**Background**
Installers of roof and ground solar plants need a half-cut monocrystalline solar panel that two people can lift, fix and plug together in series strings. It is sold by the watt against many rivals, so it is a cheap product and cost matters greatly. The maker assembles solar panels and buys its cells ready made.

**Goals**
- At least 540 W in standard sunlight.
- Open-circuit voltage below 50 V and working current no more than 20 A, to suit common inverters.
- One shaded cell costs no more than 40% of the power and does no harm. With the lower half in shade, at least 40% remains.
- Mass no more than 35 kg; outline no larger than 2400 x 1450 mm.
- 25 years outdoors, -40 to 85 °C; electrical housings to IP67.
- 500,000 panels a year.

**Constraints**
- Cells are half wafers, 210 x 105 x 0.18 mm, 5.16 W and 8.79 A each.
- The panel is held by clamps for 30 mm edges, or by M8 bolts with 16 mm washers. Its four fixings lie on two smooth mounting rails that cross behind it, 1200 to 1400 mm apart.
- Snow of 5400 Pa on the front and wind suction of 2400 Pa.
- Systems to 1500 V DC with 30 A string fuses. Live parts in the laminate stay 10.4 mm or more from its edge.
- Exposed metal is earthed by an M4 screw with a toothed washer, to IEC 61730.
- Leads end in 4 mm connectors to IEC 62852. Panels standing side by side, 20 mm apart, must plug together without extensions. A pull of 80 N on a lead must not disturb its connection.
- A panel leaves the lines about every minute, so no station has time for hand fitting. The maker has no shop for structural welding.

**Design reasoning**

### What the brief works out to

The outline I arrive at is 2172 x 1303 mm, or 2.83 m². Snow at 5400 Pa is then 15.3 kN on the front, and wind at 2400 Pa is 6.8 kN of suction. Suction pulls on four fixings only. Snow also pushes the panel towards the mounting rails, and they can help.

### How many cells, and how they are joined

A half cell carries half the current of a whole one, so the same wires lose a quarter as much per metre. 120 cells give 120 x 5.16 = 619 W. Less 1% of the light and an estimated 15 W in the conductors, about 598 W remain.

| Choice | Option | Result |
|---|---|---|
| Array | 108 cells | about 538 W: misses 540 W |
| | **120 cells, six columns of twenty** | about 598 W |
| | 132 cells | nearly 35 kg: no slack |
| | seven columns | 1515 mm wide: over 1450 mm |
| Circuit | all 120 in series | about 83 V open circuit: over 50 V |
| | **60 in series, two in parallel** | about 41 V, 17.4 A |
| | 30 in series, four in parallel | 34.8 A: over 20 A |
| Rear face | second glass, both 2 mm | about 36 kg: over 35 kg |
| | **3.2 mm glass and a 0.3 mm backsheet** | about 32 kg |
| Outlet | one central box | 576 mm from box to panel edge |
| | **three boxes along the middle** | 152 mm from clamp to panel edge |

The parallel halves are the upper and lower halves of the panel, so shade on the lower half leaves the upper one working. Twelve strings of ten cells run in opposite directions in neighbouring columns. Ribbons at the ends and in a 17 mm centre strip join them. Each pair of columns has a bypass diode, so a shaded cell costs one third of the voltage.

### Wires that must cross a 0.7 mm gap

Twelve copper wires of 0.3 mm run from the front of each cell to the back of the next. Together they have 12 x 0.0707 = 0.85 mm². They are round on the front, where they cover 3.6 mm of a 210 mm cell. Through the gap and behind the next cell they are pressed to 0.6 x 0.12 mm. The ramp bends at 0.8 mm radius, so its surface strain is 0.06 / 0.8 = 7.5%; a round wire would see 19%.

End ribbons are 5 x 0.4 mm and centre ribbons 8 x 0.4 mm. The nearest live metal is an end ribbon, 11.2 mm from the laminate's edge.

### A 30 mm frame under 5400 Pa

The rails are 6061-T6, yielding at about 240 MPa. A 12 mm lip laps the glass by 9 mm. Below the slot is a closed chamber, then a rear flange, 33 mm wide on the long rails and 17 mm on the short ones. Lip and flange take the bending.

With fixings 1400 mm apart, wind loads a long rail with 2400 Pa x 0.652 m = 1.56 N/mm. The moment at mid-span is 1.56 x (1400²/8 - 386²/2) = 267 Nm. With a section modulus of 1365 mm³ that is 195 MPa; an estimate for the whole panel, with its bonded glass, gives 205 MPa.

The same sum for snow gives 440 MPa, so the frame alone would yield. Carrying snow by itself would take a modulus of about 2500 mm³ within the same 30 mm. Instead I let the laminate settle on the mounting rails, which lie 21 mm behind the backsheet. They take about half the snow, which for the whole panel leaves 165 MPa in the frame, by estimate.

The corners are mitred. Toothed keys are pressed into the chambers, and the inner wall is then crimped between the teeth. This needs no welding, and the teeth cut through the anodising to bond the rails for earthing.

### Getting 17.4 A out without letting water in

Ribbon tails pass through three 9 x 11 mm openings into the boxes and are soldered to copper plates 1 mm thick. A conducting diode loses about 7 W, and both its plates spread that heat. Potting covers all live metal, so the lid is only a guard.

Each cable enters through a tight bore in an otherwise unbroken wall. Outside the wall, a welded clamp squeezes its jacket by 12 to 13%, so a pull stops there and not at the crimp. Boxes with lids stand 16 mm off the backsheet and stay 5 mm inside the frame's rear plane.

### Pieces and processes at 500,000 a year

| Pieces | Material | Process | What it asks of the shape |
|---|---|---|---|
| Rails | aluminium 6061-T6 | extruded, anodised, mitred, pierced | one void, walls of 1.6 to 3.5 mm |
| Corner keys | aluminium 6061-T6 | extruded, sawn, tumbled | teeth run along the extrusion |
| Films | rubber (EVA) | cut from the roll, laminated, trimmed | deeper than the wires |
| Backsheet | PET | cut from the roll, trimmed | round-cornered openings |
| Wires, ribbons | copper ETP, solder-coated | cut, flattened, bent | soft copper, simple bends |
| Plates | copper ETP, tinned | stamped | holes and slits wider than the sheet is thick |
| Boxes, lids, clamps | PC V0 | injection moulded | draft, windows for the lid's barbs |
| Edge seal, box beds | silicone | dispensed | rims that set the bed at 0.6 mm |
| Potting | silicone gel | poured | an open room with a level top |

Glass, cells, diodes (40 A, 45 V) and connectors are bought.

### Order of assembly

1. Solder cells and wires into strings.
2. Lay glass, front film and strings; solder the ribbons.
3. Lay rear film and backsheet over the tails, laminate and trim.
4. Press keys into the short rails, fill the slots with silicone, press on all rails and crimp the corners.
5. Solder diodes to plates and stake these into the boxes. Crimp and weld the cables, then weld on their clamps.
6. Bed the boxes over the tails; fold and solder the tails to the plates.
7. Pot, cure and snap on the lids.

### Verdicts and weak spots

| Target | Verdict |
|---|---|
| 540 W | met by calculation: about 598 W; flash test to confirm |
| Below 50 V, up to 20 A | met in standard conditions: about 41 V, 17.4 A |
| One cell shaded | met by calculation: about 35% lost, with the diode's drop; heat in the shaded cell to be tested |
| Lower half shaded | met by calculation: about half remains |
| 35 kg | met: 31.7 kg, the sum of the pieces |
| 2400 x 1450 mm | met: 2172 x 1303 mm |
| 30 mm clamps, M8, M4 earth | met: 30 mm depth and 4.2 mm holes; the 9 x 14 mm slots fit mounting rails 1200 or 1400 mm apart, and clamps suit the spacings between; earth continuity through the corners to be measured to IEC 61730 |
| Wind 2400 Pa | to be tested: estimate 205 MPa in the frame against 240 |
| Snow 5400 Pa | to be tested: estimate 165 MPa in the frame; glass and cells over the mounting rails still to be worked out |
| 10.4 mm to live parts | met as drawn: 11.2 mm; the line must keep ribbons from straying over 0.8 mm |
| 1500 V, 30 A fuse | insulation, diode heating and reverse current through the cells to be tested |
| IP67, 25 years, -40 to 85 °C | to be tested, once the two open points below are settled |
| Leads join side by side, IEC 62852 | length met: about 288 mm free on each, 325 mm to bridge; the connectors' maker must supply the IEC 62852 certificate |
| 80 N on a lead | to be tested |
| 500,000 a year | processes suit it; machines must thread the cables and solder the tails; line rate to be tested |
| Cost | not costed; cost per watt to be worked out before release |

I accept these weak spots, except the two marked open:

- Rated snow depends on smooth mounting rails behind the laminate. Without them the frame yields before 3000 Pa.
- No mounting rail may pass behind the boxes.
- The panel does not suit trackers that need slots 400 mm apart. At 1200 Pa the overhang would give 0.78 x 886²/2 / 1304 = 235 MPa at such a slot, which is almost yield, and a panel that folds there in a gust can fall on someone. So the long rails have slots only 1200 and 1400 mm apart, and tracker slots stay out until that use has passed its own test.
- At -40 °C the long rails shrink about 0.9 mm more than the glass at each end, and the slot has 1 mm of room, full of silicone that can't be squeezed to a tenth. Open: longer long rails must give more room, and thermal cycling must then prove the silicone there.
- With a diode conducting on a panel at 75 °C, the pegs that hold its plates reach an estimated 112 °C, and 125 °C at 1.25 times the short-circuit current, where PC creeps. Open: the boxes need a plastic that its maker rates for this heat.
- A failed box cannot be repaired under its potting. The panel is then replaced.

design.py (build123d, millimetres) builds the pieces and their assembly, and ends with product, the parts list, where each made piece names the folder of its shop programs. Its other words: joins: how the copies of a body hold; order: each copy with the way it comes from, and how far; stands: false if it is held, hung or bolted down; mounted: what a wall, door or bench holds; in_place: wound, tied or threaded where it sits; carries: the load of its use; yearly: how many are made in a year; spec: the ratings, loads, sizes and flows of such a product; harnesses: wires and cables with their ends, holds and runs, cut to length.

FILE: design.py
"""Framed half-cut monocrystalline solar panel: 595 W, 34.2 V, 17.4 A, for systems to 1500 V DC, behind the installation's 30 A string fuse."""

from math import acos, degrees, radians, sin

from build123d import *


WIDTH, HEIGHT, DEPTH = 1303, 2172, 30  # the long rails take 30 mm module clamps

# Laminate
INSET = 3  # of its edge from the frame's outside
PANE_W, PANE_H = WIDTH - 2 * INSET, HEIGHT - 2 * INSET
GLASS_T, FILM_T, CELL_T, BACKSHEET_T = 3.2, 0.45, 0.18, 0.3
LAYER_T = FILM_T + CELL_T / 2  # a film with the circuit sunk into it
OVERHANG = 8  # films and backsheet are laid this much over the glass, and trimmed to it after lamination
GLASS_AT = 4.4  # depths count from the frame's front
CELL_AT = GLASS_AT + GLASS_T + LAYER_T
BACK_AT = CELL_AT + LAYER_T + BACKSHEET_T
EXIT_W, EXIT_H, EXIT_R = 9, 11, 2  # openings for the ribbons' tails

# Cells: twelve strings of ten; 60 in series, two in parallel
COLUMNS, ROWS = 6, 10
CELL_W, CELL_H, CELL_CORNER = 210, 105, 1.4
CELL_GAP, STRING_GAP, CENTRE_GAP = 0.7, 2, 17  # centre strip and end margins are as wide as standard cells leave them
ROW_PITCH, COLUMN_PITCH = CELL_H + CELL_GAP, CELL_W + STRING_GAP
STRING_L = ROWS * ROW_PITCH - CELL_GAP
PAIR_X = [i * 2 * COLUMN_PITCH for i in (-1, 0, 1)]  # one box and one diode to each pair of columns

# Wires and ribbons
WIRES, WIRE_D, WIRE_LAP = 12, 0.3, 101
WIRE_X = [(i - (WIRES - 1) / 2) * CELL_W / WIRES for i in range(WIRES)]
FLAT_T, FLAT_W, FLAT_START = 0.12, 0.6, 1.2  # a wire is pressed flat from just before the gap onward
SOLDER_T = 0.02  # on pads that stop 8 short of a cell's edges, so that 17 mm of wire are free to give
WIRE_FRONT, WIRE_REAR = -(CELL_T + WIRE_D) / 2 - SOLDER_T, (CELL_T + FLAT_T) / 2 + SOLDER_T
WIRE_STEP, WIRE_R, WIRE_SHIFT = WIRE_REAR - WIRE_FRONT, 0.8, 0.15  # the ramp passes both cells' edges alike
WIRE_ANGLE = degrees(acos(1 - WIRE_STEP / 2 / WIRE_R))
WIRE_RUN = WIRE_R * sin(radians(WIRE_ANGLE))
LEAD_L = 6.6  # beyond the string, onto a ribbon
RIBBON_T, RIBBON_R = 0.4, 0.6  # thickness, and radius of the bends' middle
RIBBON_W, END_RIBBON_W, END_RIBBON_GAP = 8, 5, 2  # live metal stays 11 from the laminate's edge
RIBBON_REACH = 204  # from the middle of a pair of columns
END_RIBBON_Y = CENTRE_GAP / 2 + STRING_L + END_RIBBON_GAP + END_RIBBON_W / 2
TAIL_X, TAIL_FOLD = 3.2, 9

# Frame
LIP_W, LIP_T, LIP_BEVEL = 12, 3.5, 1.5
LIP_NOSE = LIP_T + 0.4
RAIL_WALL, SLOT_WALL, RAIL_R = 1.6, 2, 0.4
SHELF_AT = 9.6
FLANGE_T, LONG_FLANGE, SHORT_FLANGE = 2.6, 33, 17
CHAMBER_W, CHAMBER_AT = LIP_W - 2 * RAIL_WALL, SHELF_AT + RAIL_WALL
CHAMBER_H = DEPTH - FLANGE_T - CHAMBER_AT
SLOT_L, SLOT_W, SLOT_LINE = 14, 9, 21  # for M8 bolts with 16 mm washers to the mounting rails
SLOT_SPANS = (1200, 1400)  # of the pairs of slots in a long rail; a tracker's 400 would bring the rail close to yield at 1200 Pa
EARTH_D, EARTH_SPAN = 4.2, 200  # for an M4 earth bolt with nut and toothed washer, IEC 61730
DRAIN_L, DRAIN_W, DRAIN_H, DRAIN_END, DRAIN_LINE = 12, 4, 3.5, 60, 9  # across the web's foot: drains chamber and trough
GUIDE_W, GUIDE_H = 2.5, 0.4  # ribs in the chamber that level the key
KEY_LEG, KEY_H, KEY_BITE, KEY_LEAD = 30, CHAMBER_H - 2 * GUIDE_H - 0.2, 0.08, 1.5
TEETH, TOOTH_PITCH, TOOTH_H, TOOTH_TIP, TOOTH_START = 6, 3, 1, 0.3, 12
DENT_AT, DENT_L, DENT_W, DENT_H = 19.6, 3 * TOOTH_PITCH, 10, 0.7  # crimp in the chamber's inner wall

# Junction boxes; heights count from the backsheet
BOX_L, BOX_W, BOX_H, BOX_R, WALL, DRAFT = 128, 45, 14, 4, 1.6, 1
LEDGE_W, RIB_W, RIB_H, RIB_L, RIB_Y = 1.5, 1, 1, 20, 13
BED_H, BED_RIM = 0.6, 1  # sealant under the floor, and the rims that set its thickness
FLOOR_AT = BED_H + WALL
WINDOW, FUNNEL = 12.5, 1.7  # for the tails, with a 45 degree lead-in from below
PLATE_T, PLATE_GAP, PLATE_END, PLATE_W, PLATE_R = 1, 3, 50, 39, 0.5  # both plates spread the diode's 7 W
PLATE_AT = FLOOR_AT + RIB_H
PLATE_TOP = PLATE_AT + PLATE_T
TAB_X, TAB_END, TAB_W, NECK_W, NOTCH_X, NOTCH_W = 6.5, 12.5, 10, 5, 17.5, 13  # solder tab, on a neck that keeps the iron's heat in it
PEG_X, PEG_D, PEG_HOLE, HEAD_D, HEAD_H = 32, 2, 2.5, 4, 0.9
STRANDS_D, CABLE_D, CABLE_GRIP = 2.6, 5.7, 5.5  # 4 mm2 solar cable, and the bore that is tight on its jacket
GRIP_H, GRIP_W, GRIP_X = 0.6, 1.2, (3, 6, 9)  # ribs in the clamp that squeeze it by 13%
WING_H, CRIMP_L, CRIMP_H, RELIEF = 7.8, 6, 1.6, 1.5  # upright wing that is curled round the strands
ANVIL_X, ANVIL_W = PLATE_END - CRIMP_L / 2, 8  # window under it for the anvil and lower electrode
CABLE_AT = PLATE_TOP + STRANDS_D / 2
LEDGE_AT = CABLE_AT - WALL
NOSE_L, NOSE_W, NOSE_D = 11, 19, CABLE_GRIP + 2 * WALL
DOWEL_X, DOWEL_Y, DOWEL_D = 6, 7.2, 1.6
RIDGE_Y, RIDGE_H = 5.2, 0.4  # energy director for the clamp's weld
PLAY, FIT = 0.1, 0.25
HOOK_X, HOOK_W, HOOK_T, BARB_W, BARB, BARB_L = 36, 14, 1.4, 6, 0.8, 2.4
HOOK_Y, HOOK_L = BOX_W / 2 + LEDGE_W + 2 * PLAY, BOX_H - LEDGE_AT + FIT
GUARD_W, GUARD_Y = HOOK_W + 2 * FIT, HOOK_Y + HOOK_T + BARB + FIT  # inside of the pocket round each hook
LID_T, SPIGOT_T, SPIGOT_H = 2, 1, 0.8
POTTING_H = BOX_H - 1  # leaves it room to swell
DIODE_L, DIODE_W, DIODE_H, DIODE_SPAN, DIODE_LEAD_T = 8, 12, 4, 28, 0.8
TAIL_H = LAYER_T + BACKSHEET_T + CELL_T / 2 + PLATE_TOP

# Connectors: PV female and PV male, 4 mm, IEC 62852
PLUG_D, PLUG_L, GLAND_D, GLAND_L = 18.8, 14, 14, 20
NUT_L, NUT_R, FLUTES, FLUTE_R = 19, 4, 6, 2
BARREL_D, BARREL_L, STEP_D, STEP_L, CORD_D, RING_BORE = 8, 22.5, 9.2, 4.5, 1.5, 7.2
SLEEVE_D, MOUTH_D, MOUTH_L, BORE_D, BORE_L = 12, 9.7, 5, 8.1, 23
PIN_D, PIN_L = 4, 9.5
LATCH_X, LATCH_T, LATCH_W, LATCH_L, CATCH_L, CATCH = 6.8, 1.2, 3, 11, 6, 0.6
PLUG_X, PLUG_DROP, TAPE_RISE = 570, 250, 55  # where the leads hang

ON_BASE = (Align.CENTER, Align.CENTER, Align.MIN)


def sheet(thickness, exits=()):
    with BuildPart() as part:
        with BuildSketch():
            Rectangle(PANE_W, PANE_H)
            for x in exits:
                with Locations((x, 0)):
                    RectangleRounded(EXIT_W, EXIT_H, EXIT_R, mode=Mode.SUBTRACT)
        extrude(amount=thickness)
    return part.part


def make_glass():
    return sheet(GLASS_T)


def film(side, exits=()):
    """As laminated: it has flowed round the strings and meets the other film at z = 0. Wires and ribbons sink into it undrawn"""
    layer = sheet(side * LAYER_T, exits)
    with BuildPart() as part:
        add(layer)
        with BuildSketch(), GridLocations(COLUMN_PITCH, CENTRE_GAP + STRING_L, COLUMNS, 2):
            Rectangle(CELL_W, STRING_L)
        extrude(amount=side * CELL_T / 2, mode=Mode.SUBTRACT)
    return part.part


def make_front_film():
    return film(-1)


def make_rear_film():
    return film(1, PAIR_X)


def make_backsheet():
    return sheet(BACKSHEET_T, PAIR_X)


def make_cell():
    """Half a wafer, with two of its cropped corners. The front, toward -z, is minus."""
    with BuildPart() as part:
        with BuildSketch() as wafer:
            Rectangle(CELL_W, CELL_H)
            chamfer(wafer.vertices().group_by(Axis.Y)[-1], CELL_CORNER)
        extrude(amount=CELL_T / 2, both=True)
    return part.part


def stepped_wire(front_length):
    """Round in the light, where it shades least; flat on its ramp through the gap and behind the next cell."""
    foot, middle, top = (-WIRE_SHIFT - WIRE_RUN, WIRE_FRONT), (-WIRE_SHIFT, WIRE_FRONT + WIRE_STEP / 2), (WIRE_RUN - WIRE_SHIFT, WIRE_REAR)
    with BuildPart() as part:
        with BuildLine(Plane.YZ):
            Line((-FLAT_START, WIRE_FRONT), foot)
            RadiusArc(foot, middle, -WIRE_R)
            RadiusArc(middle, top, WIRE_R)
            Line(top, (WIRE_LAP, WIRE_REAR))
        start = Plane.XZ.offset(FLAT_START).shift_origin((0, -FLAT_START, WIRE_FRONT))
        with BuildSketch(start):
            Rectangle(FLAT_W, FLAT_T)
        sweep()
        with BuildSketch(start):
            Circle(WIRE_D / 2)
        extrude(amount=front_length - FLAT_START)
    return part.part


def make_cell_wire():
    """From the front of one cell, through the gap, to the back of the next."""
    return stepped_wire(WIRE_LAP)


def make_plus_wire():
    """From a ribbon to the back of a string's first cell."""
    return stepped_wire(LEAD_L)


def make_minus_wire():
    """From the front of a string's last cell to a ribbon."""
    with BuildPart() as part:
        with BuildSketch(Plane((0, -WIRE_LAP, WIRE_FRONT), z_dir=(0, 1, 0))):
            Circle(WIRE_D / 2)
        extrude(amount=WIRE_LAP + LEAD_L)
    return part.part


def make_end_ribbon():
    with BuildPart() as part:
        Box(2 * RIBBON_REACH, END_RIBBON_W, RIBBON_T)
    return part.part


TAIL = [(TAIL_X + TAIL_FOLD, TAIL_H), (TAIL_X, TAIL_H), (TAIL_X, 0)]  # up into the box, then folded onto a plate's tab
OUTER_PATH = [*TAIL, (RIBBON_REACH, 0)]
INNER_PATH = [*TAIL, *[(2 * COLUMN_PITCH - x, z) for x, z in reversed(TAIL)]]


def ribbon(path):
    with BuildPart() as part:
        with BuildSketch(Plane.XZ):
            with BuildLine():
                FilletPolyline(path, radius=RIBBON_R)
            trace(line_width=RIBBON_T)
        extrude(amount=RIBBON_W / 2, both=True)
    return part.part


def make_outer_ribbon():
    return ribbon(OUTER_PATH)


def make_inner_ribbon():
    return ribbon(INNER_PATH)


def rail_section(flange):
    """Slot for the laminate, with a nose that keeps the silicone in; chamber for the keys; rear flange. Lip and flange take the bending."""
    floor = DEPTH - FLANGE_T
    with BuildSketch() as section:
        Polygon((0, 0), (LIP_W - LIP_BEVEL, 0), (LIP_W, LIP_BEVEL), (LIP_W, LIP_NOSE), (LIP_W - LIP_BEVEL / 2, LIP_NOSE),
                (LIP_W - LIP_BEVEL, LIP_T), (SLOT_WALL, LIP_T), (SLOT_WALL, SHELF_AT), (LIP_W, SHELF_AT),
                (LIP_W, floor), (flange, floor), (flange, DEPTH), (0, DEPTH), align=None)
        fillet(section.vertices(), RAIL_R)
        with Locations((LIP_W / 2, CHAMBER_AT + CHAMBER_H / 2)):
            RectangleRounded(CHAMBER_W, CHAMBER_H, RAIL_R, mode=Mode.SUBTRACT)
            with GridLocations(0, CHAMBER_H, 1, 2):
                Rectangle(GUIDE_W, 2 * GUIDE_H)
    return section.sketch


def key_seats(length):
    return [Pos(side * (length / 2 - RAIL_WALL), RAIL_WALL, CHAMBER_AT + CHAMBER_H / 2) * Rot(0, angle, 0) for side, angle in ((-1, 0), (1, 180))]


def rail(length, flange, slots=(), crimped=True):
    section, key = rail_section(flange), make_corner_key()
    with BuildPart() as fill:  # wall that flows between the key's teeth
        with Locations((DENT_AT, CHAMBER_W + KEY_BITE - TOOTH_H / 2)):
            Box(DENT_L, TOOTH_H, DENT_W)
        add(key, mode=Mode.SUBTRACT)
    with BuildPart() as part:
        extrude(Plane.YZ * section, amount=length / 2, both=True)
        for side in (-1, 1):  # mitres
            split(bisect_by=Plane((side * length / 2, 0, 0), z_dir=(-side, -1, 0)))
        with BuildSketch(Plane((0, DRAIN_LINE, DEPTH))), GridLocations(length - 2 * DRAIN_END, 0, 2, 1):
            SlotOverall(DRAIN_L, DRAIN_W, rotation=90)
        extrude(amount=-DRAIN_H, mode=Mode.SUBTRACT)
        if slots:
            with BuildSketch(Plane((0, SLOT_LINE, DEPTH))):
                for span in slots:
                    with GridLocations(span, 0, 2, 1):
                        SlotOverall(SLOT_L, SLOT_W)
                with GridLocations(EARTH_SPAN, 0, 2, 1):
                    Circle(EARTH_D / 2)
            extrude(amount=-FLANGE_T, mode=Mode.SUBTRACT)
        if crimped:  # once the mitre is shut, the wall is pressed to the roots of three teeth: that takes up any play and bonds the rails for earthing
            with Locations(*key_seats(length)):
                add(fill.part)
                with Locations((DENT_AT, CHAMBER_W + RAIL_WALL - DENT_H / 2)):
                    Box(DENT_L, DENT_H, DENT_W, mode=Mode.SUBTRACT)
    return part.part


def make_short_rail():
    return rail(WIDTH, SHORT_FLANGE)


def make_long_rail():
    return rail(HEIGHT, LONG_FLANGE, SLOT_SPANS)


def key_section():
    """The teeth enter on 45 degree ramps and hold with square backs; the crimp drives them through the rail's anodising."""
    crest = CHAMBER_W + KEY_BITE
    root = crest - TOOTH_H
    leg = [(root, root)]
    for i in range(TEETH):
        x = TOOTH_START + i * TOOTH_PITCH
        leg += [(x, root), (x, crest), (x + TOOTH_TIP, crest), (x + TOOTH_TIP + TOOTH_H, root)]
    leg += [(KEY_LEG - KEY_LEAD, root), (KEY_LEG, root - TOOTH_H), (KEY_LEG, TOOTH_H), (KEY_LEG - KEY_LEAD, 0), (KEY_LEAD, 0)]
    with BuildSketch() as section:
        Polygon(*reversed(leg), *[(y, x) for x, y in leg[1:]], align=None)
    return section.sketch


def make_corner_key():
    section = key_section()
    with BuildPart() as part:
        extrude(section, amount=KEY_H / 2, both=True)
    return part.part


def make_edge_seal():
    """Silicone that cures in the rails' slots, round the laminate's edge, and keeps the lip's nose off the glass."""
    with BuildPart() as part:
        with BuildSketch(Plane.XY.offset(LIP_T)):
            Rectangle(WIDTH - 2 * SLOT_WALL, HEIGHT - 2 * SLOT_WALL)
        extrude(amount=SHELF_AT - LIP_T)
        fillet(part.edges().filter_by(Plane.XY), RAIL_R)
        for reach, depth in ((LIP_W - LIP_BEVEL, LIP_NOSE), (LIP_W, DEPTH)):
            Box(WIDTH - 2 * reach, HEIGHT - 2 * reach, depth, align=ON_BASE, mode=Mode.SUBTRACT)
        with Locations((0, 0, GLASS_AT)):
            Box(PANE_W, PANE_H, BACK_AT - GLASS_AT, align=ON_BASE, mode=Mode.SUBTRACT)
    return part.part


CLAMP_SEAT = Pos(BOX_L / 2, 0, CABLE_AT)


def cable_way(length=NOSE_L, ribs=()):
    """The bore through the box's wall and on between saddle and clamp; x counts from the box's end."""
    with BuildPart() as part:
        with BuildSketch(Plane.YZ.offset(-2 * WALL)):
            Circle(CABLE_GRIP / 2)
        extrude(amount=length + 2 * WALL, taper=-DRAFT / 2)
        for x in ribs:
            with BuildSketch(Plane.YZ.offset(x)):
                Rectangle(NOSE_D, NOSE_D, align=(Align.CENTER, Align.MIN))
                Ellipse(CABLE_GRIP / 2 - PLAY, CABLE_GRIP / 2 - GRIP_H, mode=Mode.SUBTRACT)
            extrude(amount=GRIP_W / 2, both=True, mode=Mode.SUBTRACT)
    return part.part


def box_room(height):
    with BuildPart() as part:
        with BuildSketch(Plane.XY.offset(FLOOR_AT)):
            RectangleRounded(BOX_L - 2 * WALL, BOX_W - 2 * WALL, BOX_R - WALL)
        extrude(amount=height - FLOOR_AT, taper=-DRAFT)
        fillet(part.edges().group_by(Axis.Z)[0], WALL / 2)
    return part.part


def floor_windows(cable):
    """A funnel that gathers the tails and, in an end box, the anvil's window."""
    with BuildPart() as part:
        with BuildSketch():
            RectangleRounded(WINDOW + 2 * FUNNEL, WINDOW + 2 * FUNNEL, EXIT_R + FUNNEL)
        extrude(amount=FUNNEL, taper=45)
        extrude(part.faces().sort_by(Axis.Z)[-1], amount=FLOOR_AT - FUNNEL)
        if cable:
            with BuildSketch(), Locations((ANVIL_X, 0)):
                RectangleRounded(ANVIL_W, ANVIL_W, BED_RIM)
            extrude(amount=FLOOR_AT)
    return part.part


def bed(cable):
    """Silicone that bonds and seals a box to the backsheet, between a rim at its edge and one round each window."""
    inset, mouth = 1.5 * WALL + BED_RIM, WINDOW + 2 * (FUNNEL + BED_RIM)
    with BuildPart() as part:
        with BuildSketch():
            RectangleRounded(BOX_L - 2 * inset, BOX_W - 2 * inset, BED_RIM)
            RectangleRounded(mouth, mouth, EXIT_R + FUNNEL + BED_RIM, mode=Mode.SUBTRACT)
            if cable:
                with Locations((ANVIL_X, 0)):
                    RectangleRounded(ANVIL_W + 2 * BED_RIM, ANVIL_W + 2 * BED_RIM, 2 * BED_RIM, mode=Mode.SUBTRACT)
        extrude(amount=BED_H)
    return part.part


def make_end_bed():
    return bed(cable=True)


def make_middle_bed():
    return bed(cable=False)


def box(cable, staked=True):
    """Its wall is unbroken up to the rim; the cable is pushed through a tight bore in it."""
    hollows, way = [box_room(BOX_H), floor_windows(cable), bed(cable)], CLAMP_SEAT * cable_way()
    with BuildPart() as part:
        for rise in (BOX_H - LEDGE_AT, -LEDGE_AT):
            with BuildSketch(Plane.XY.offset(LEDGE_AT)):
                RectangleRounded(BOX_L, BOX_W, BOX_R)
            extrude(amount=rise, taper=DRAFT)
        fillet(part.edges().group_by(Axis.Z)[0], 1.5 * WALL)
        for rise in (BOX_H - FIT - LEDGE_AT, BED_H - LEDGE_AT):  # guards that keep fingernails from the lid's hooks
            with BuildSketch(Plane.XY.offset(LEDGE_AT)):
                with GridLocations(2 * HOOK_X, 0, 2, 1):
                    RectangleRounded(GUARD_W + 2 * WALL, 2 * (GUARD_Y + WALL), WALL)
                    RectangleRounded(GUARD_W, 2 * GUARD_Y, FIT, mode=Mode.SUBTRACT)
                Rectangle(BOX_L, BOX_W - 3 * WALL, mode=Mode.SUBTRACT)
            extrude(amount=rise, taper=DRAFT)
        with BuildSketch(Plane.XY.offset(LEDGE_AT)):  # ledge for the hooks
            RectangleRounded(BOX_L + 2 * LEDGE_W, BOX_W + 2 * LEDGE_W, BOX_R + LEDGE_W)
            if cable:
                with Locations((BOX_L / 2, 0)):
                    RectangleRounded(2 * NOSE_L, NOSE_W, WALL)
        extrude(amount=WALL)
        if cable:  # saddle and dowels for the clamp
            with BuildSketch(Plane.YZ.offset(BOX_L / 2 - WALL)), Locations((0, CABLE_AT)):
                Circle(NOSE_D / 2)
                Rectangle(NOSE_D, NOSE_D, align=(Align.CENTER, Align.MIN), mode=Mode.SUBTRACT)
            extrude(amount=NOSE_L + WALL)
            add(way, mode=Mode.SUBTRACT)
            with Locations((BOX_L / 2 + DOWEL_X, 0, CABLE_AT)), GridLocations(0, 2 * DOWEL_Y, 1, 2):
                Cylinder(DOWEL_D / 2, WALL, align=ON_BASE)
        if cable and not staked:  # ridges that melt into the weld
            with BuildSketch(Plane.YZ.offset((BOX_L + NOSE_L) / 2)), Locations((0, CABLE_AT)), GridLocations(2 * RIDGE_Y, 0, 2, 1):
                RegularPolygon(RIDGE_H, 4)
            extrude(amount=NOSE_L / 2 - WALL, both=True)
        add(hollows, mode=Mode.SUBTRACT)
        with BuildSketch(Plane.XY.offset(FLOOR_AT)), GridLocations(2 * PEG_X, 2 * RIB_Y, 2, 2):  # ribs under the plates, clear of diode and tabs
            SlotOverall(RIB_L, RIB_W)
            Circle(PEG_D / 2)
        extrude(amount=RIB_H)
        with GridLocations(2 * PEG_X, 2 * RIB_Y, 2, 2):  # pegs, heat-staked over the plates
            with Locations((0, 0, PLATE_AT)):
                Cylinder(PEG_D / 2, PLATE_T, align=ON_BASE)
            with Locations((0, 0, PLATE_TOP)):
                if staked:
                    Cylinder(HEAD_D / 2, HEAD_H, align=ON_BASE)
                else:
                    Cone(PEG_D / 2, PEG_D / 2 - PLAY, HEAD_H * (HEAD_D / (PEG_D - PLAY)) ** 2, align=ON_BASE)
    return part.part


def make_middle_box():
    return box(cable=False)


def make_end_box():
    return box(cable=True)


def make_cable_clamp():
    """Strain relief: its ribs squeeze the cable into the saddle, outside the box's wall."""
    way = cable_way(ribs=GRIP_X)
    with BuildPart() as part:
        with BuildSketch(), Locations(((NOSE_L + FIT) / 2, 0)):
            RectangleRounded(NOSE_L - FIT, NOSE_W, WALL)
        extrude(amount=WALL)
        with BuildSketch(Plane.YZ.offset(FIT)):
            Circle(NOSE_D / 2)
            Rectangle(NOSE_D, NOSE_D, align=(Align.CENTER, Align.MAX), mode=Mode.SUBTRACT)
        extrude(amount=NOSE_L - FIT)
        add(way, mode=Mode.SUBTRACT)
        with Locations((DOWEL_X, 0)), GridLocations(0, 2 * DOWEL_Y, 1, 2):
            Hole((DOWEL_D + FIT) / 2)
    return part.part


def lid_windows():
    """A window over each barb; a screwdriver's blade frees the hook through it."""
    with BuildPart() as part:
        with BuildSketch(Plane.XY.offset(-HOOK_L)), GridLocations(2 * HOOK_X, 2 * (HOOK_Y + PLAY) - LEDGE_W, 2, 2):
            Rectangle(BARB_W, LEDGE_W)
        extrude(amount=HOOK_L + LID_T, taper=-DRAFT)
    return part.part


def make_lid():
    windows = lid_windows()
    with BuildPart() as part:
        with BuildSketch():
            RectangleRounded(BOX_L, BOX_W, BOX_R)
            with GridLocations(2 * HOOK_X, 0, 2, 1):
                Rectangle(HOOK_W, 2 * (HOOK_Y + HOOK_T))
        extrude(amount=LID_T)
        with BuildSketch():  # spigot
            for inset, mode in ((WALL, Mode.ADD), (WALL + SPIGOT_T, Mode.SUBTRACT)):
                RectangleRounded(BOX_L - 2 * (inset + FIT), BOX_W - 2 * inset, BOX_R - inset, mode=mode)
        extrude(amount=-SPIGOT_H)
        with BuildSketch(), GridLocations(2 * HOOK_X, 2 * HOOK_Y + HOOK_T, 2, 2):  # hooks
            Rectangle(HOOK_W, HOOK_T)
        extrude(amount=-HOOK_L - BARB_L, taper=DRAFT / 2)
        with BuildSketch(Plane.YZ.offset(-HOOK_X), Plane.YZ.offset(HOOK_X)):  # barbs, each with a lead-in
            back, tip = HOOK_Y + HOOK_T / 2, -HOOK_L - BARB_L
            Polygon((back, -HOOK_L), (HOOK_Y - BARB, -HOOK_L), (HOOK_Y - BARB, -HOOK_L - BARB_L / 4), (HOOK_Y + 2 * PLAY, tip), (back, tip), align=None)
            mirror(about=Plane.YZ)
        extrude(amount=BARB_W / 2, both=True)
        add(windows, mode=Mode.SUBTRACT)
    return part.part


def plate_corners(cable):
    """From one corner at the gap round the solder tab and the far end. A cable plate has a corner cut away beside its wing."""
    half = [(PLATE_GAP / 2, PLATE_W / 2), (PLATE_GAP / 2, NOTCH_W / 2), (NOTCH_X, NOTCH_W / 2), (NOTCH_X, NECK_W / 2),
            (TAB_END, NECK_W / 2), (TAB_END, TAB_W / 2), (TAB_X, TAB_W / 2)]
    relief = PLATE_END - CRIMP_L - RELIEF
    end = [(PLATE_END, 0), (relief, 0), (relief, PLATE_W / 2)] if cable else [(PLATE_END, PLATE_W / 2)]
    return [*half, *[(x, -y) for x, y in reversed(half)], (PLATE_END, -PLATE_W / 2), *end]


def plate(cable, crimped=True):
    with BuildPart() as part:
        with BuildSketch() as flat:
            Polygon(*plate_corners(cable), align=None)
            fillet(flat.vertices().filter_by(lambda v: (v.X, v.Y) != (PLATE_END, 0)), PLATE_R)
            with Locations((PEG_X, 0)), GridLocations(0, 2 * RIB_Y, 1, 2):
                Circle(PEG_HOLE / 2, mode=Mode.SUBTRACT)
        extrude(amount=PLATE_T)
        if cable:
            with BuildSketch(Plane.YZ.offset(PLATE_END)):
                if crimped:
                    with Locations((0, PLATE_T + CRIMP_H / 2)):
                        SlotOverall(STRANDS_D + 2 * PLATE_T, CRIMP_H + 2 * PLATE_T)
                        SlotOverall(STRANDS_D, CRIMP_H, mode=Mode.SUBTRACT)
                else:
                    with BuildLine():
                        y = (STRANDS_D + PLATE_T) / 2
                        FilletPolyline((0, PLATE_T / 2), (y, PLATE_T / 2), (y, WING_H), radius=(CRIMP_H + PLATE_T) / 2)
                    trace(line_width=PLATE_T)
            extrude(amount=CRIMP_L, dir=(-1, 0, 0))
    return part.part


def make_terminal_plate():
    return plate(cable=False)


def make_cable_plate():
    """The cable's strands lie on the plate itself; the wing is crimped round them and welded, on an anvil that comes through the box's floor."""
    return plate(cable=True)


def make_diode():
    """The chip is moulded in between two broad copper terminals, and each leads heat into its plate. The cathode is toward -x."""
    with BuildPart() as part:
        Box(DIODE_L, DIODE_W, DIODE_H, align=ON_BASE)
        with GridLocations((DIODE_SPAN + DIODE_L) / 2, 0, 2, 1):
            Box((DIODE_SPAN - DIODE_L) / 2, DIODE_W, DIODE_LEAD_T, align=ON_BASE)
    return part.part


HALF_TURNS = [Rot(0, 0, 180), Rot(0, 0, 0)]  # toward the plus side, toward the minus side
PLATE_SEATS = [turn * Pos(0, 0, PLATE_AT) for turn in HALF_TURNS]
DIODE_SEAT = Pos(0, RIB_Y, PLATE_TOP)


def lead_end():
    """The room that the cable takes in a box: its jacket, and the strands in their crimp."""
    with BuildPart() as part:
        with BuildSketch(Plane.YZ.offset(PLATE_END)), Locations((0, CABLE_AT)):
            Circle(CABLE_D / 2)
        extrude(amount=BOX_L / 2 - PLATE_END)
        with BuildSketch(Plane.YZ.offset(PLATE_END)), Locations((0, PLATE_TOP + CRIMP_H / 2)):
            SlotOverall(STRANDS_D, CRIMP_H)
        extrude(amount=-CRIMP_L)
    return part.part


def potting(turn, cable):
    """The box's seal: it covers all live metal and 12 mm of the cable's jacket, and fills the windows down to the laminate."""
    rooms, tail = [box_room(POTTING_H), turn * floor_windows(cable)], make_outer_ribbon()
    inside = [turn * box(cable), DIODE_SEAT * make_diode(), turn * PLATE_SEATS[0] * plate(False), turn * PLATE_SEATS[1] * plate(cable),
              *[side * Pos(0, 0, PLATE_TOP + RIBBON_T / 2 - TAIL_H) * tail for side in HALF_TURNS]]
    if cable:
        inside.append(turn * lead_end())
    with BuildPart() as part:
        add(rooms)
        with BuildSketch():
            RectangleRounded(EXIT_W, EXIT_H, EXIT_R)
        extrude(amount=-BACKSHEET_T - LAYER_T)
        add(inside, mode=Mode.SUBTRACT)
    return part.solids().sort_by(SortBy.VOLUME)[-1]


def make_plus_potting():
    return potting(HALF_TURNS[0], cable=True)


def make_middle_potting():
    return potting(HALF_TURNS[1], cable=False)


def make_minus_potting():
    return potting(HALF_TURNS[1], cable=True)


def plug_body():
    """Fluted gland nut and body; the cable enters at the origin."""
    with BuildPart() as part:
        Cylinder(PLUG_D / 2, NUT_L, align=ON_BASE)
        fillet(part.edges().sort_by(Axis.Z)[0], NUT_R)
        with PolarLocations((PLUG_D + FLUTE_R) / 2, FLUTES):
            Hole(FLUTE_R)
        with Locations((0, 0, GLAND_L)):
            Cylinder(GLAND_D / 2, PLUG_L)
            Cylinder(PLUG_D / 2, PLUG_L, align=ON_BASE)
    return part.part


def make_female_connector():
    body, shoulder = plug_body(), GLAND_L + PLUG_L
    with BuildPart() as part:
        add(body)
        with Locations((0, 0, shoulder)):
            Cylinder(STEP_D / 2, STEP_L, align=ON_BASE)
            Cylinder(BARREL_D / 2, BARREL_L, align=ON_BASE)
            Cylinder(PIN_D / 2, BARREL_L, align=ON_BASE, mode=Mode.SUBTRACT)
        with Locations((0, 0, shoulder + STEP_L / 2)):  # O-ring
            Torus((RING_BORE + CORD_D) / 2, CORD_D / 2)
        with BuildSketch(Plane.XZ.shift_origin((0, 0, shoulder))):  # latch arms
            back = LATCH_X + LATCH_T
            Polygon((LATCH_X, 0), (back, 0), (back, CATCH_L + PLAY), (back + CATCH, CATCH_L + PLAY), (back - CATCH, LATCH_L), (LATCH_X, LATCH_L), align=None)
            mirror(about=Plane.YZ)
        extrude(amount=LATCH_W / 2, both=True)
    return part.part


def make_male_connector():
    body, floor = plug_body(), GLAND_L + PLUG_L
    with BuildPart() as part:
        add(body)
        with BuildSketch(Plane.XY.offset(floor + BORE_L)):  # eyes for the mate's latch arms
            Rectangle(PLUG_D, LATCH_W + 3 * LATCH_T)
            Rectangle(2 * (LATCH_X + LATCH_T + PLAY), LATCH_W + LATCH_T, mode=Mode.SUBTRACT)
        extrude(amount=-CATCH_L)
        with Locations((0, 0, floor)):
            Cylinder(SLEEVE_D / 2, BORE_L, align=ON_BASE)
        with Locations((0, 0, floor + BORE_L)):
            CounterBoreHole(BORE_D / 2, MOUTH_D / 2, MOUTH_L, BORE_L)
        with Locations((0, 0, floor)):
            Cylinder(PIN_D / 2, PIN_L, align=ON_BASE)
    return part.part


# Places. In PANEL, x runs to the right, y downward and z to the rear, from the middle of the frame's front.
PANEL = Location((0, 0, HEIGHT / 2), (-90, 0, 0))
HALVES = (-1, 1)
# A string's minus end is its +y; it points outward in columns 1, 3 and 5 and inward in the others.
STRINGS = [PANEL * Pos((c - (COLUMNS - 1) / 2) * COLUMN_PITCH, half * (CENTRE_GAP + STRING_L) / 2, CELL_AT) * HALF_TURNS[half * (-1) ** c > 0]
           for half in HALVES for c in range(COLUMNS)]
GAP_Y = [(r - ROWS / 2) * ROW_PITCH for r in range(ROWS + 1)]
RIBBONS = [PANEL * Pos(x, 0, CELL_AT + (RIBBON_T - CELL_T) / 2) for x in PAIR_X]
LONG_RAILS = [PANEL * Rot(0, 0, angle) * Pos(0, -WIDTH / 2) for angle in (-90, 90)]
SHORT_RAILS = [PANEL * Rot(0, 0, angle) * Pos(0, -HEIGHT / 2) for angle in (0, 180)]
BOXES = [PANEL * Pos(x, 0, BACK_AT) for x in PAIR_X]
END_BOXES = [place * turn for place, turn in zip(BOXES[::2], HALF_TURNS)]
PLATES = [place * seat for place in BOXES for seat in PLATE_SEATS]
PLUG_Y, PLUG_Z = BACK_AT + PLUG_D / 2, HEIGHT / 2 - PLUG_DROP

if __name__ == "__main__":
    cell, cell_wire, plus_wire, minus_wire = make_cell(), make_cell_wire(), make_plus_wire(), make_minus_wire()
    end_ribbon, outer_ribbon, inner_ribbon = make_end_ribbon(), make_outer_ribbon(), make_inner_ribbon()
    long_rail, short_rail, corner_key = make_long_rail(), make_short_rail(), make_corner_key()
    end_bed, end_box, cable_clamp, lid = make_end_bed(), make_end_box(), make_cable_clamp(), make_lid()
    terminal_plate, cable_plate, diode = make_terminal_plate(), make_cable_plate(), make_diode()
    assembly = Compound(children=[
        *[place * long_rail for place in LONG_RAILS],  # Long rail
        *[place * short_rail for place in SHORT_RAILS],  # Short rail
        *[place * seat * corner_key for place in SHORT_RAILS for seat in key_seats(WIDTH)],  # Corner key
        PANEL * make_edge_seal(),  # Edge seal-1
        PANEL * Pos(0, 0, GLASS_AT) * make_glass(),  # Glass-1
        PANEL * Pos(0, 0, CELL_AT) * make_front_film(),  # Front film-1
        PANEL * Pos(0, 0, CELL_AT) * make_rear_film(),  # Rear film-1
        PANEL * Pos(0, 0, CELL_AT + LAYER_T) * make_backsheet(),  # Backsheet-1
        *[place * Pos(0, y + ROW_PITCH / 2) * cell for place in STRINGS for y in GAP_Y[:-1]],  # Cell
        *[place * Pos(x, y) * cell_wire for place in STRINGS for y in GAP_Y[1:-1] for x in WIRE_X],  # Cell wire
        *[place * Pos(x, GAP_Y[0]) * plus_wire for place in STRINGS for x in WIRE_X],  # Plus wire
        *[place * Pos(x, GAP_Y[-1]) * minus_wire for place in STRINGS for x in WIRE_X],  # Minus wire
        *[place * Pos(0, half * END_RIBBON_Y) * end_ribbon for half in HALVES for place in RIBBONS],  # End ribbon
        *[place * turn * outer_ribbon for place, turn in zip(RIBBONS[::2], HALF_TURNS)],  # Outer ribbon
        *[place * inner_ribbon for place in RIBBONS[:2]],  # Inner ribbon
        *[place * end_bed for place in END_BOXES],  # End bed
        BOXES[1] * make_middle_bed(),  # Middle bed-1
        *[place * end_box for place in END_BOXES],  # End box
        BOXES[1] * make_middle_box(),  # Middle box-1
        *[place * terminal_plate for place in PLATES[1:-1]],  # Terminal plate
        *[place * cable_plate for place in (PLATES[0], PLATES[-1])],  # Cable plate
        *[place * DIODE_SEAT * diode for place in BOXES],  # Diode
        *[place * CLAMP_SEAT * cable_clamp for place in END_BOXES],  # Cable clamp
        BOXES[0] * make_plus_potting(),  # Plus potting-1
        BOXES[1] * make_middle_potting(),  # Middle potting-1
        BOXES[2] * make_minus_potting(),  # Minus potting-1
        *[place * Pos(0, 0, BOX_H) * lid for place in BOXES],  # Lid
        Location((-PLUG_X, PLUG_Y, PLUG_Z), (180, 0, 0)) * make_female_connector(),  # Female connector-1
        Location((PLUG_X, PLUG_Y, PLUG_Z), (180, 0, 0)) * make_male_connector(),  # Male connector-1
    ])

FRONT, REAR = [0, -1, 0], [0, 1, 0]
VOLTS, AMPS, SNOW_PA, WIND_PA = 34.2, 17.4, 5400, 2400
AREA = WIDTH * HEIGHT / 1e6
BOX_NAMES = ["End box-1", "Middle box-1", "End box-2"]
BED_NAMES = ["End bed-1", "Middle bed-1", "End bed-2"]
POTTING_NAMES = ["Plus potting-1", "Middle potting-1", "Minus potting-1"]
PLATE_NAMES = ["Cable plate-1", "Terminal plate-1", "Terminal plate-2", "Terminal plate-3", "Terminal plate-4", "Cable plate-2"]
CENTRE_RIBBONS = ["Outer ribbon-1", "Inner ribbon-1", "Inner ribbon-1", "Inner ribbon-2", "Inner ribbon-2", "Outer ribbon-2"]  # by column, and by plate


def copies(piece, count, batch=0):
    return [f"{piece}-{batch * count + i + 1}" for i in range(count)]


def put(names, way, travel=30):
    return {"put": names, "from": way, "travel": travel}


def made(piece, material, finish, **more):
    return {piece: {"folder": piece.lower().replace(" ", "_"), "material": material, "finish": finish, **more}}


def string_layers(s):
    """Wires and cells of one string in turn, from its plus end to its minus end."""
    wires = [copies("Cell wire", WIRES, s * (ROWS - 1) + r) for r in range(ROWS - 1)] + [copies("Minus wire", WIRES, s)]
    return [copies("Plus wire", WIRES, s)] + [layer for name, over in zip(copies("Cell", ROWS, s), wires) for layer in ([name], over)]


def string_joins(s):
    centre, end = [CENTRE_RIBBONS[s % COLUMNS]], [f"End ribbon-{s // 2 + 1}"]
    chain = [end, *string_layers(s), centre] if s % 2 else [centre, *string_layers(s), end]
    return [[a, b, "solder"] for first, second in zip(chain, chain[1:]) for a in first for b in second]


def lead(net, side, after, terminal, clamp, connector):
    """300 mm of solar cable: through the box's wall, crimped and welded to a plate, clamped, taped down for transport, crimped in its connector."""
    y, z, out = BACK_AT + CABLE_AT, HEIGHT / 2, [side, 0, 0]
    clamp_x = (BOX_L + NOSE_L) / 2
    return {"name": f"{net} lead", "after": after,
            # The jacket ends at the crimp's mouth; the bared strands that fill it are undrawn
            "ends": {"plate": {"on": terminal, "by": "weld", "at": [side * (PAIR_X[-1] + PLATE_END), y, z], "out": out},
                     "plug": {"on": connector, "drawn": connector, "by": "MC4", "at": [side * PLUG_X, PLUG_Y, PLUG_Z], "out": [0, 0, 1]}},
            "holds": {"clamp": {"by": clamp, "at": [side * (PAIR_X[-1] + clamp_x), y, z], "along": out},
                      "tape": {"by": "tape", "on": "Backsheet-1", "after": "Lid-1", "along": [0, 0, -1],
                               "at": [side * PLUG_X, BACK_AT + CABLE_D / 2 + PLAY, PLUG_Z + TAPE_RISE]}},
            "runs": [["plate", clamp_x - PLATE_END - 1, "clamp", 238, "tape", 56, "plug"]],
            "cables": [{"kind": "1x4 solar cable 1500 V", "d": CABLE_D, "from": "plate", "to": "plug", "cores": [[net, "1", "1", "black", AMPS]]}]}


product = {
    "name": "Half-cut monocrystalline solar panel, 595 W",
    "yearly": 500000,
    "pieces": {
        **made("Long rail", "aluminium 6061-T6", "anodised aluminium", set=True),
        **made("Short rail", "aluminium 6061-T6", "anodised aluminium", set=True),
        **made("Corner key", "aluminium 6061-T6", "aluminium"),
        **made("Edge seal", "silicone", "white rubber"),
        **made("End bed", "silicone", "white rubber"),
        **made("Middle bed", "silicone", "white rubber"),
        # The films' rubber is EVA encapsulant, which melts, bonds and cross-links in the laminator; at its 0.95 g/cm3 the panel weighs 31.7 kg
        **made("Front film", "rubber", "clear"),
        **made("Rear film", "rubber", "white plastic"),
        **made("Backsheet", "PET", "white plastic"),  # the roll comes with a fluoropolymer skin outside and a tie layer for the EVA
        **made("Cell wire", "copper ETP", "tin"),
        **made("Plus wire", "copper ETP", "tin"),
        **made("Minus wire", "copper ETP", "tin"),
        **made("End ribbon", "copper ETP", "tin"),
        **made("Outer ribbon", "copper ETP", "tin", set=True),
        **made("Inner ribbon", "copper ETP", "tin", set=True),
        **made("Terminal plate", "copper ETP", "tin"),
        **made("Cable plate", "copper ETP", "tin", set=True),
        **made("End box", "PC V0", "black plastic", set=True),
        **made("Middle box", "PC V0", "black plastic", set=True),
        **made("Cable clamp", "PC V0", "black plastic"),
        **made("Lid", "PC V0", "black plastic"),
        **made("Plus potting", "silicone gel", "black rubber"),  # all three are a filled grade of 0.8 W/mK
        **made("Middle potting", "silicone gel", "black rubber"),
        **made("Minus potting", "silicone gel", "black rubber"),
        "Glass": {"bought": "tempered low-iron solar glass 2166 x 1297 x 3.2, anti-reflection coated", "material": "glass", "finish": "clear"},
        "Cell": {"bought": "monocrystalline PERC solar half cell 210 x 105, 12 busbars, 23.4%, 0.587 V 8.79 A 5.16 W", "material": "crystal silicon", "finish": "#1c1d20 plastic", "grams": 9.2},
        # In shade, on a panel at 75 C, its junction reaches 125 C and the pegs 112 C; at 1.25 times the short-circuit current, 143 and 125 C.
        "Diode": {"bought": "Schottky PV bypass diode, flat package 28 x 12 x 4 with two copper terminals, 45 V 40 A, junction 200 C in bypass", "finish": "black plastic", "grams": 3},
        "Female connector": {"bought": "PV female connector 4 mm, 1500 V 30 A IP68, with crimp contact, O-ring and gland", "material": "PA6 V0", "finish": "black plastic", "grams": 11},
        "Male connector": {"bought": "PV male connector 4 mm, 1500 V 30 A IP68, with crimp contact and gland", "material": "PA6 V0", "finish": "black plastic", "grams": 11},
    },
    "joins": [
        *[join for s in range(len(STRINGS)) for join in string_joins(s)],
        ["Glass-1", "Front film-1", "glue"], ["Front film-1", "Rear film-1", "glue"], ["Rear film-1", "Backsheet-1", "glue"],
        *[[name, "Front film-1", "glue"] for name in copies("Cell", ROWS * len(STRINGS))],
        *[["Edge seal-1", name, "glue"] for name in ["Glass-1", "Backsheet-1", *copies("Long rail", 2), *copies("Short rail", 2)]],
        # The keys are pressed in, then crimped.
        *[[key, f"Short rail-{n}", "crimp"] for key, n in zip(copies("Corner key", 4), (1, 1, 2, 2))],
        *[[key, f"Long rail-{n}", "crimp"] for key, n in zip(copies("Corner key", 4), (1, 2, 2, 1))],
        *[[name, "Backsheet-1", "glue"] for name in BOX_NAMES],  # the glue is the silicone bed that is shut in under each box
        *[[BOX_NAMES[i // 2], name, "stake"] for i, name in enumerate(PLATE_NAMES)],
        *[[f"Diode-{i // 2 + 1}", name, "solder"] for i, name in enumerate(PLATE_NAMES)],
        *[[*pair, "solder"] for pair in zip(CENTRE_RIBBONS, PLATE_NAMES)],  # the tails, folded onto the tabs once the boxes are on; by iron
        *[[*pair, "weld"] for pair in zip(copies("Cable clamp", 2), copies("End box", 2))],  # ultrasonic
        *[[*pair, "glue"] for pair in zip(POTTING_NAMES, BOX_NAMES)],
        *[[*pair, "snap"] for pair in zip(copies("Lid", 3), BOX_NAMES)],
    ],
    "order": [
        *[{"group": f"string {s + 1}", "steps": [put(layer, FRONT) for layer in string_layers(s)]} for s in range(len(STRINGS))],
        # On the line the strings are laid on glass and front film, and their ribbons are soldered there
        {"group": "circuit", "steps": [*[put([f"@string {s + 1}"], REAR) for s in range(len(STRINGS))],
                                       put(copies("End ribbon", 6) + copies("Outer ribbon", 2) + copies("Inner ribbon", 2), REAR)]},
        *[{"group": end, "steps": [{"put": [f"Short rail-{i + 1}"]}, put([f"Corner key-{2 * i + 1}"], [side, 0, 0], 60), put([f"Corner key-{2 * i + 2}"], [-side, 0, 0], 60)]}
          for i, (end, side) in enumerate((("top", -1), ("bottom", 1)))],
        *[{"group": f"bypass {i + 1}", "steps": [{"put": PLATE_NAMES[2 * i:2 * i + 2]}, put([f"Diode-{i + 1}"], REAR)]} for i in range(3)],
        # A connector comes crimped on its lead
        *[{"group": f"box {i + 1}", "steps": [{"put": [name]}, put([f"@bypass {i + 1}"], REAR), *[put([item], REAR) for item in on_lead]]}
          for i, (name, on_lead) in enumerate(zip(BOX_NAMES, (["Female connector-1", "Cable clamp-1"], [], ["Male connector-1", "Cable clamp-2"])))],
        {"put": ["Glass-1"]},
        *[put([name], REAR) for name in ("Front film-1", "@circuit", "Rear film-1", "Backsheet-1")],
        {"put": ["Edge seal-1"], "in_place": "poured"},  # it comes wet in the rails' slots and cures once they are on
        put(["Long rail-1"], [-1, 0, 0], 60), put(["Long rail-2"], [1, 0, 0], 60),
        put(["@top"], [0, 0, 1], 60), put(["@bottom"], [0, 0, -1], 60),
        {"put": BED_NAMES, "in_place": "poured"},
        *[put([f"@box {i + 1}"], REAR) for i in range(3)],
        {"put": POTTING_NAMES, "in_place": "poured"},
        put(copies("Lid", 3), REAR),
    ],
    "harnesses": [lead("PV+", -1, "@bypass 1", "Cable plate-1", "Cable clamp-1", "Female connector-1"),
                  lead("PV-", 1, "@bypass 3", "Cable plate-2", "Cable clamp-2", "Male connector-1")],
    "stands": False,
    # Four bolts or clamps, 1200 to 1400 apart, hold the long rails on two mounting rails that cross behind the panel, far from the boxes.
    # With the bonded glass sharing the bending, wind gives 205 MPa in the frame, which yields at 240. Snow gives 165, since the laminate
    # settles on the two mounting rails and they take half of it.
    "mounted": copies("Long rail", 2),
    "carries": [{"on": ["Glass-1"], "newtons": round(SNOW_PA * AREA), "way": REAR}],
    "spec": {"size": [WIDTH, DEPTH, HEIGHT], "grams": 31700, "volts": VOLTS, "amps": AMPS, "watts": 595, "ip": "IP67",
             "loads": [{"on": "Glass-1", "newtons": round(WIND_PA * AREA), "way": FRONT}],
             "mates": [["Female connector-1", "PV female"], ["Male connector-1", "PV male"],
                       ["Long rail-1", "mounting slots"], ["Long rail-1", "earth hole"]]},
}
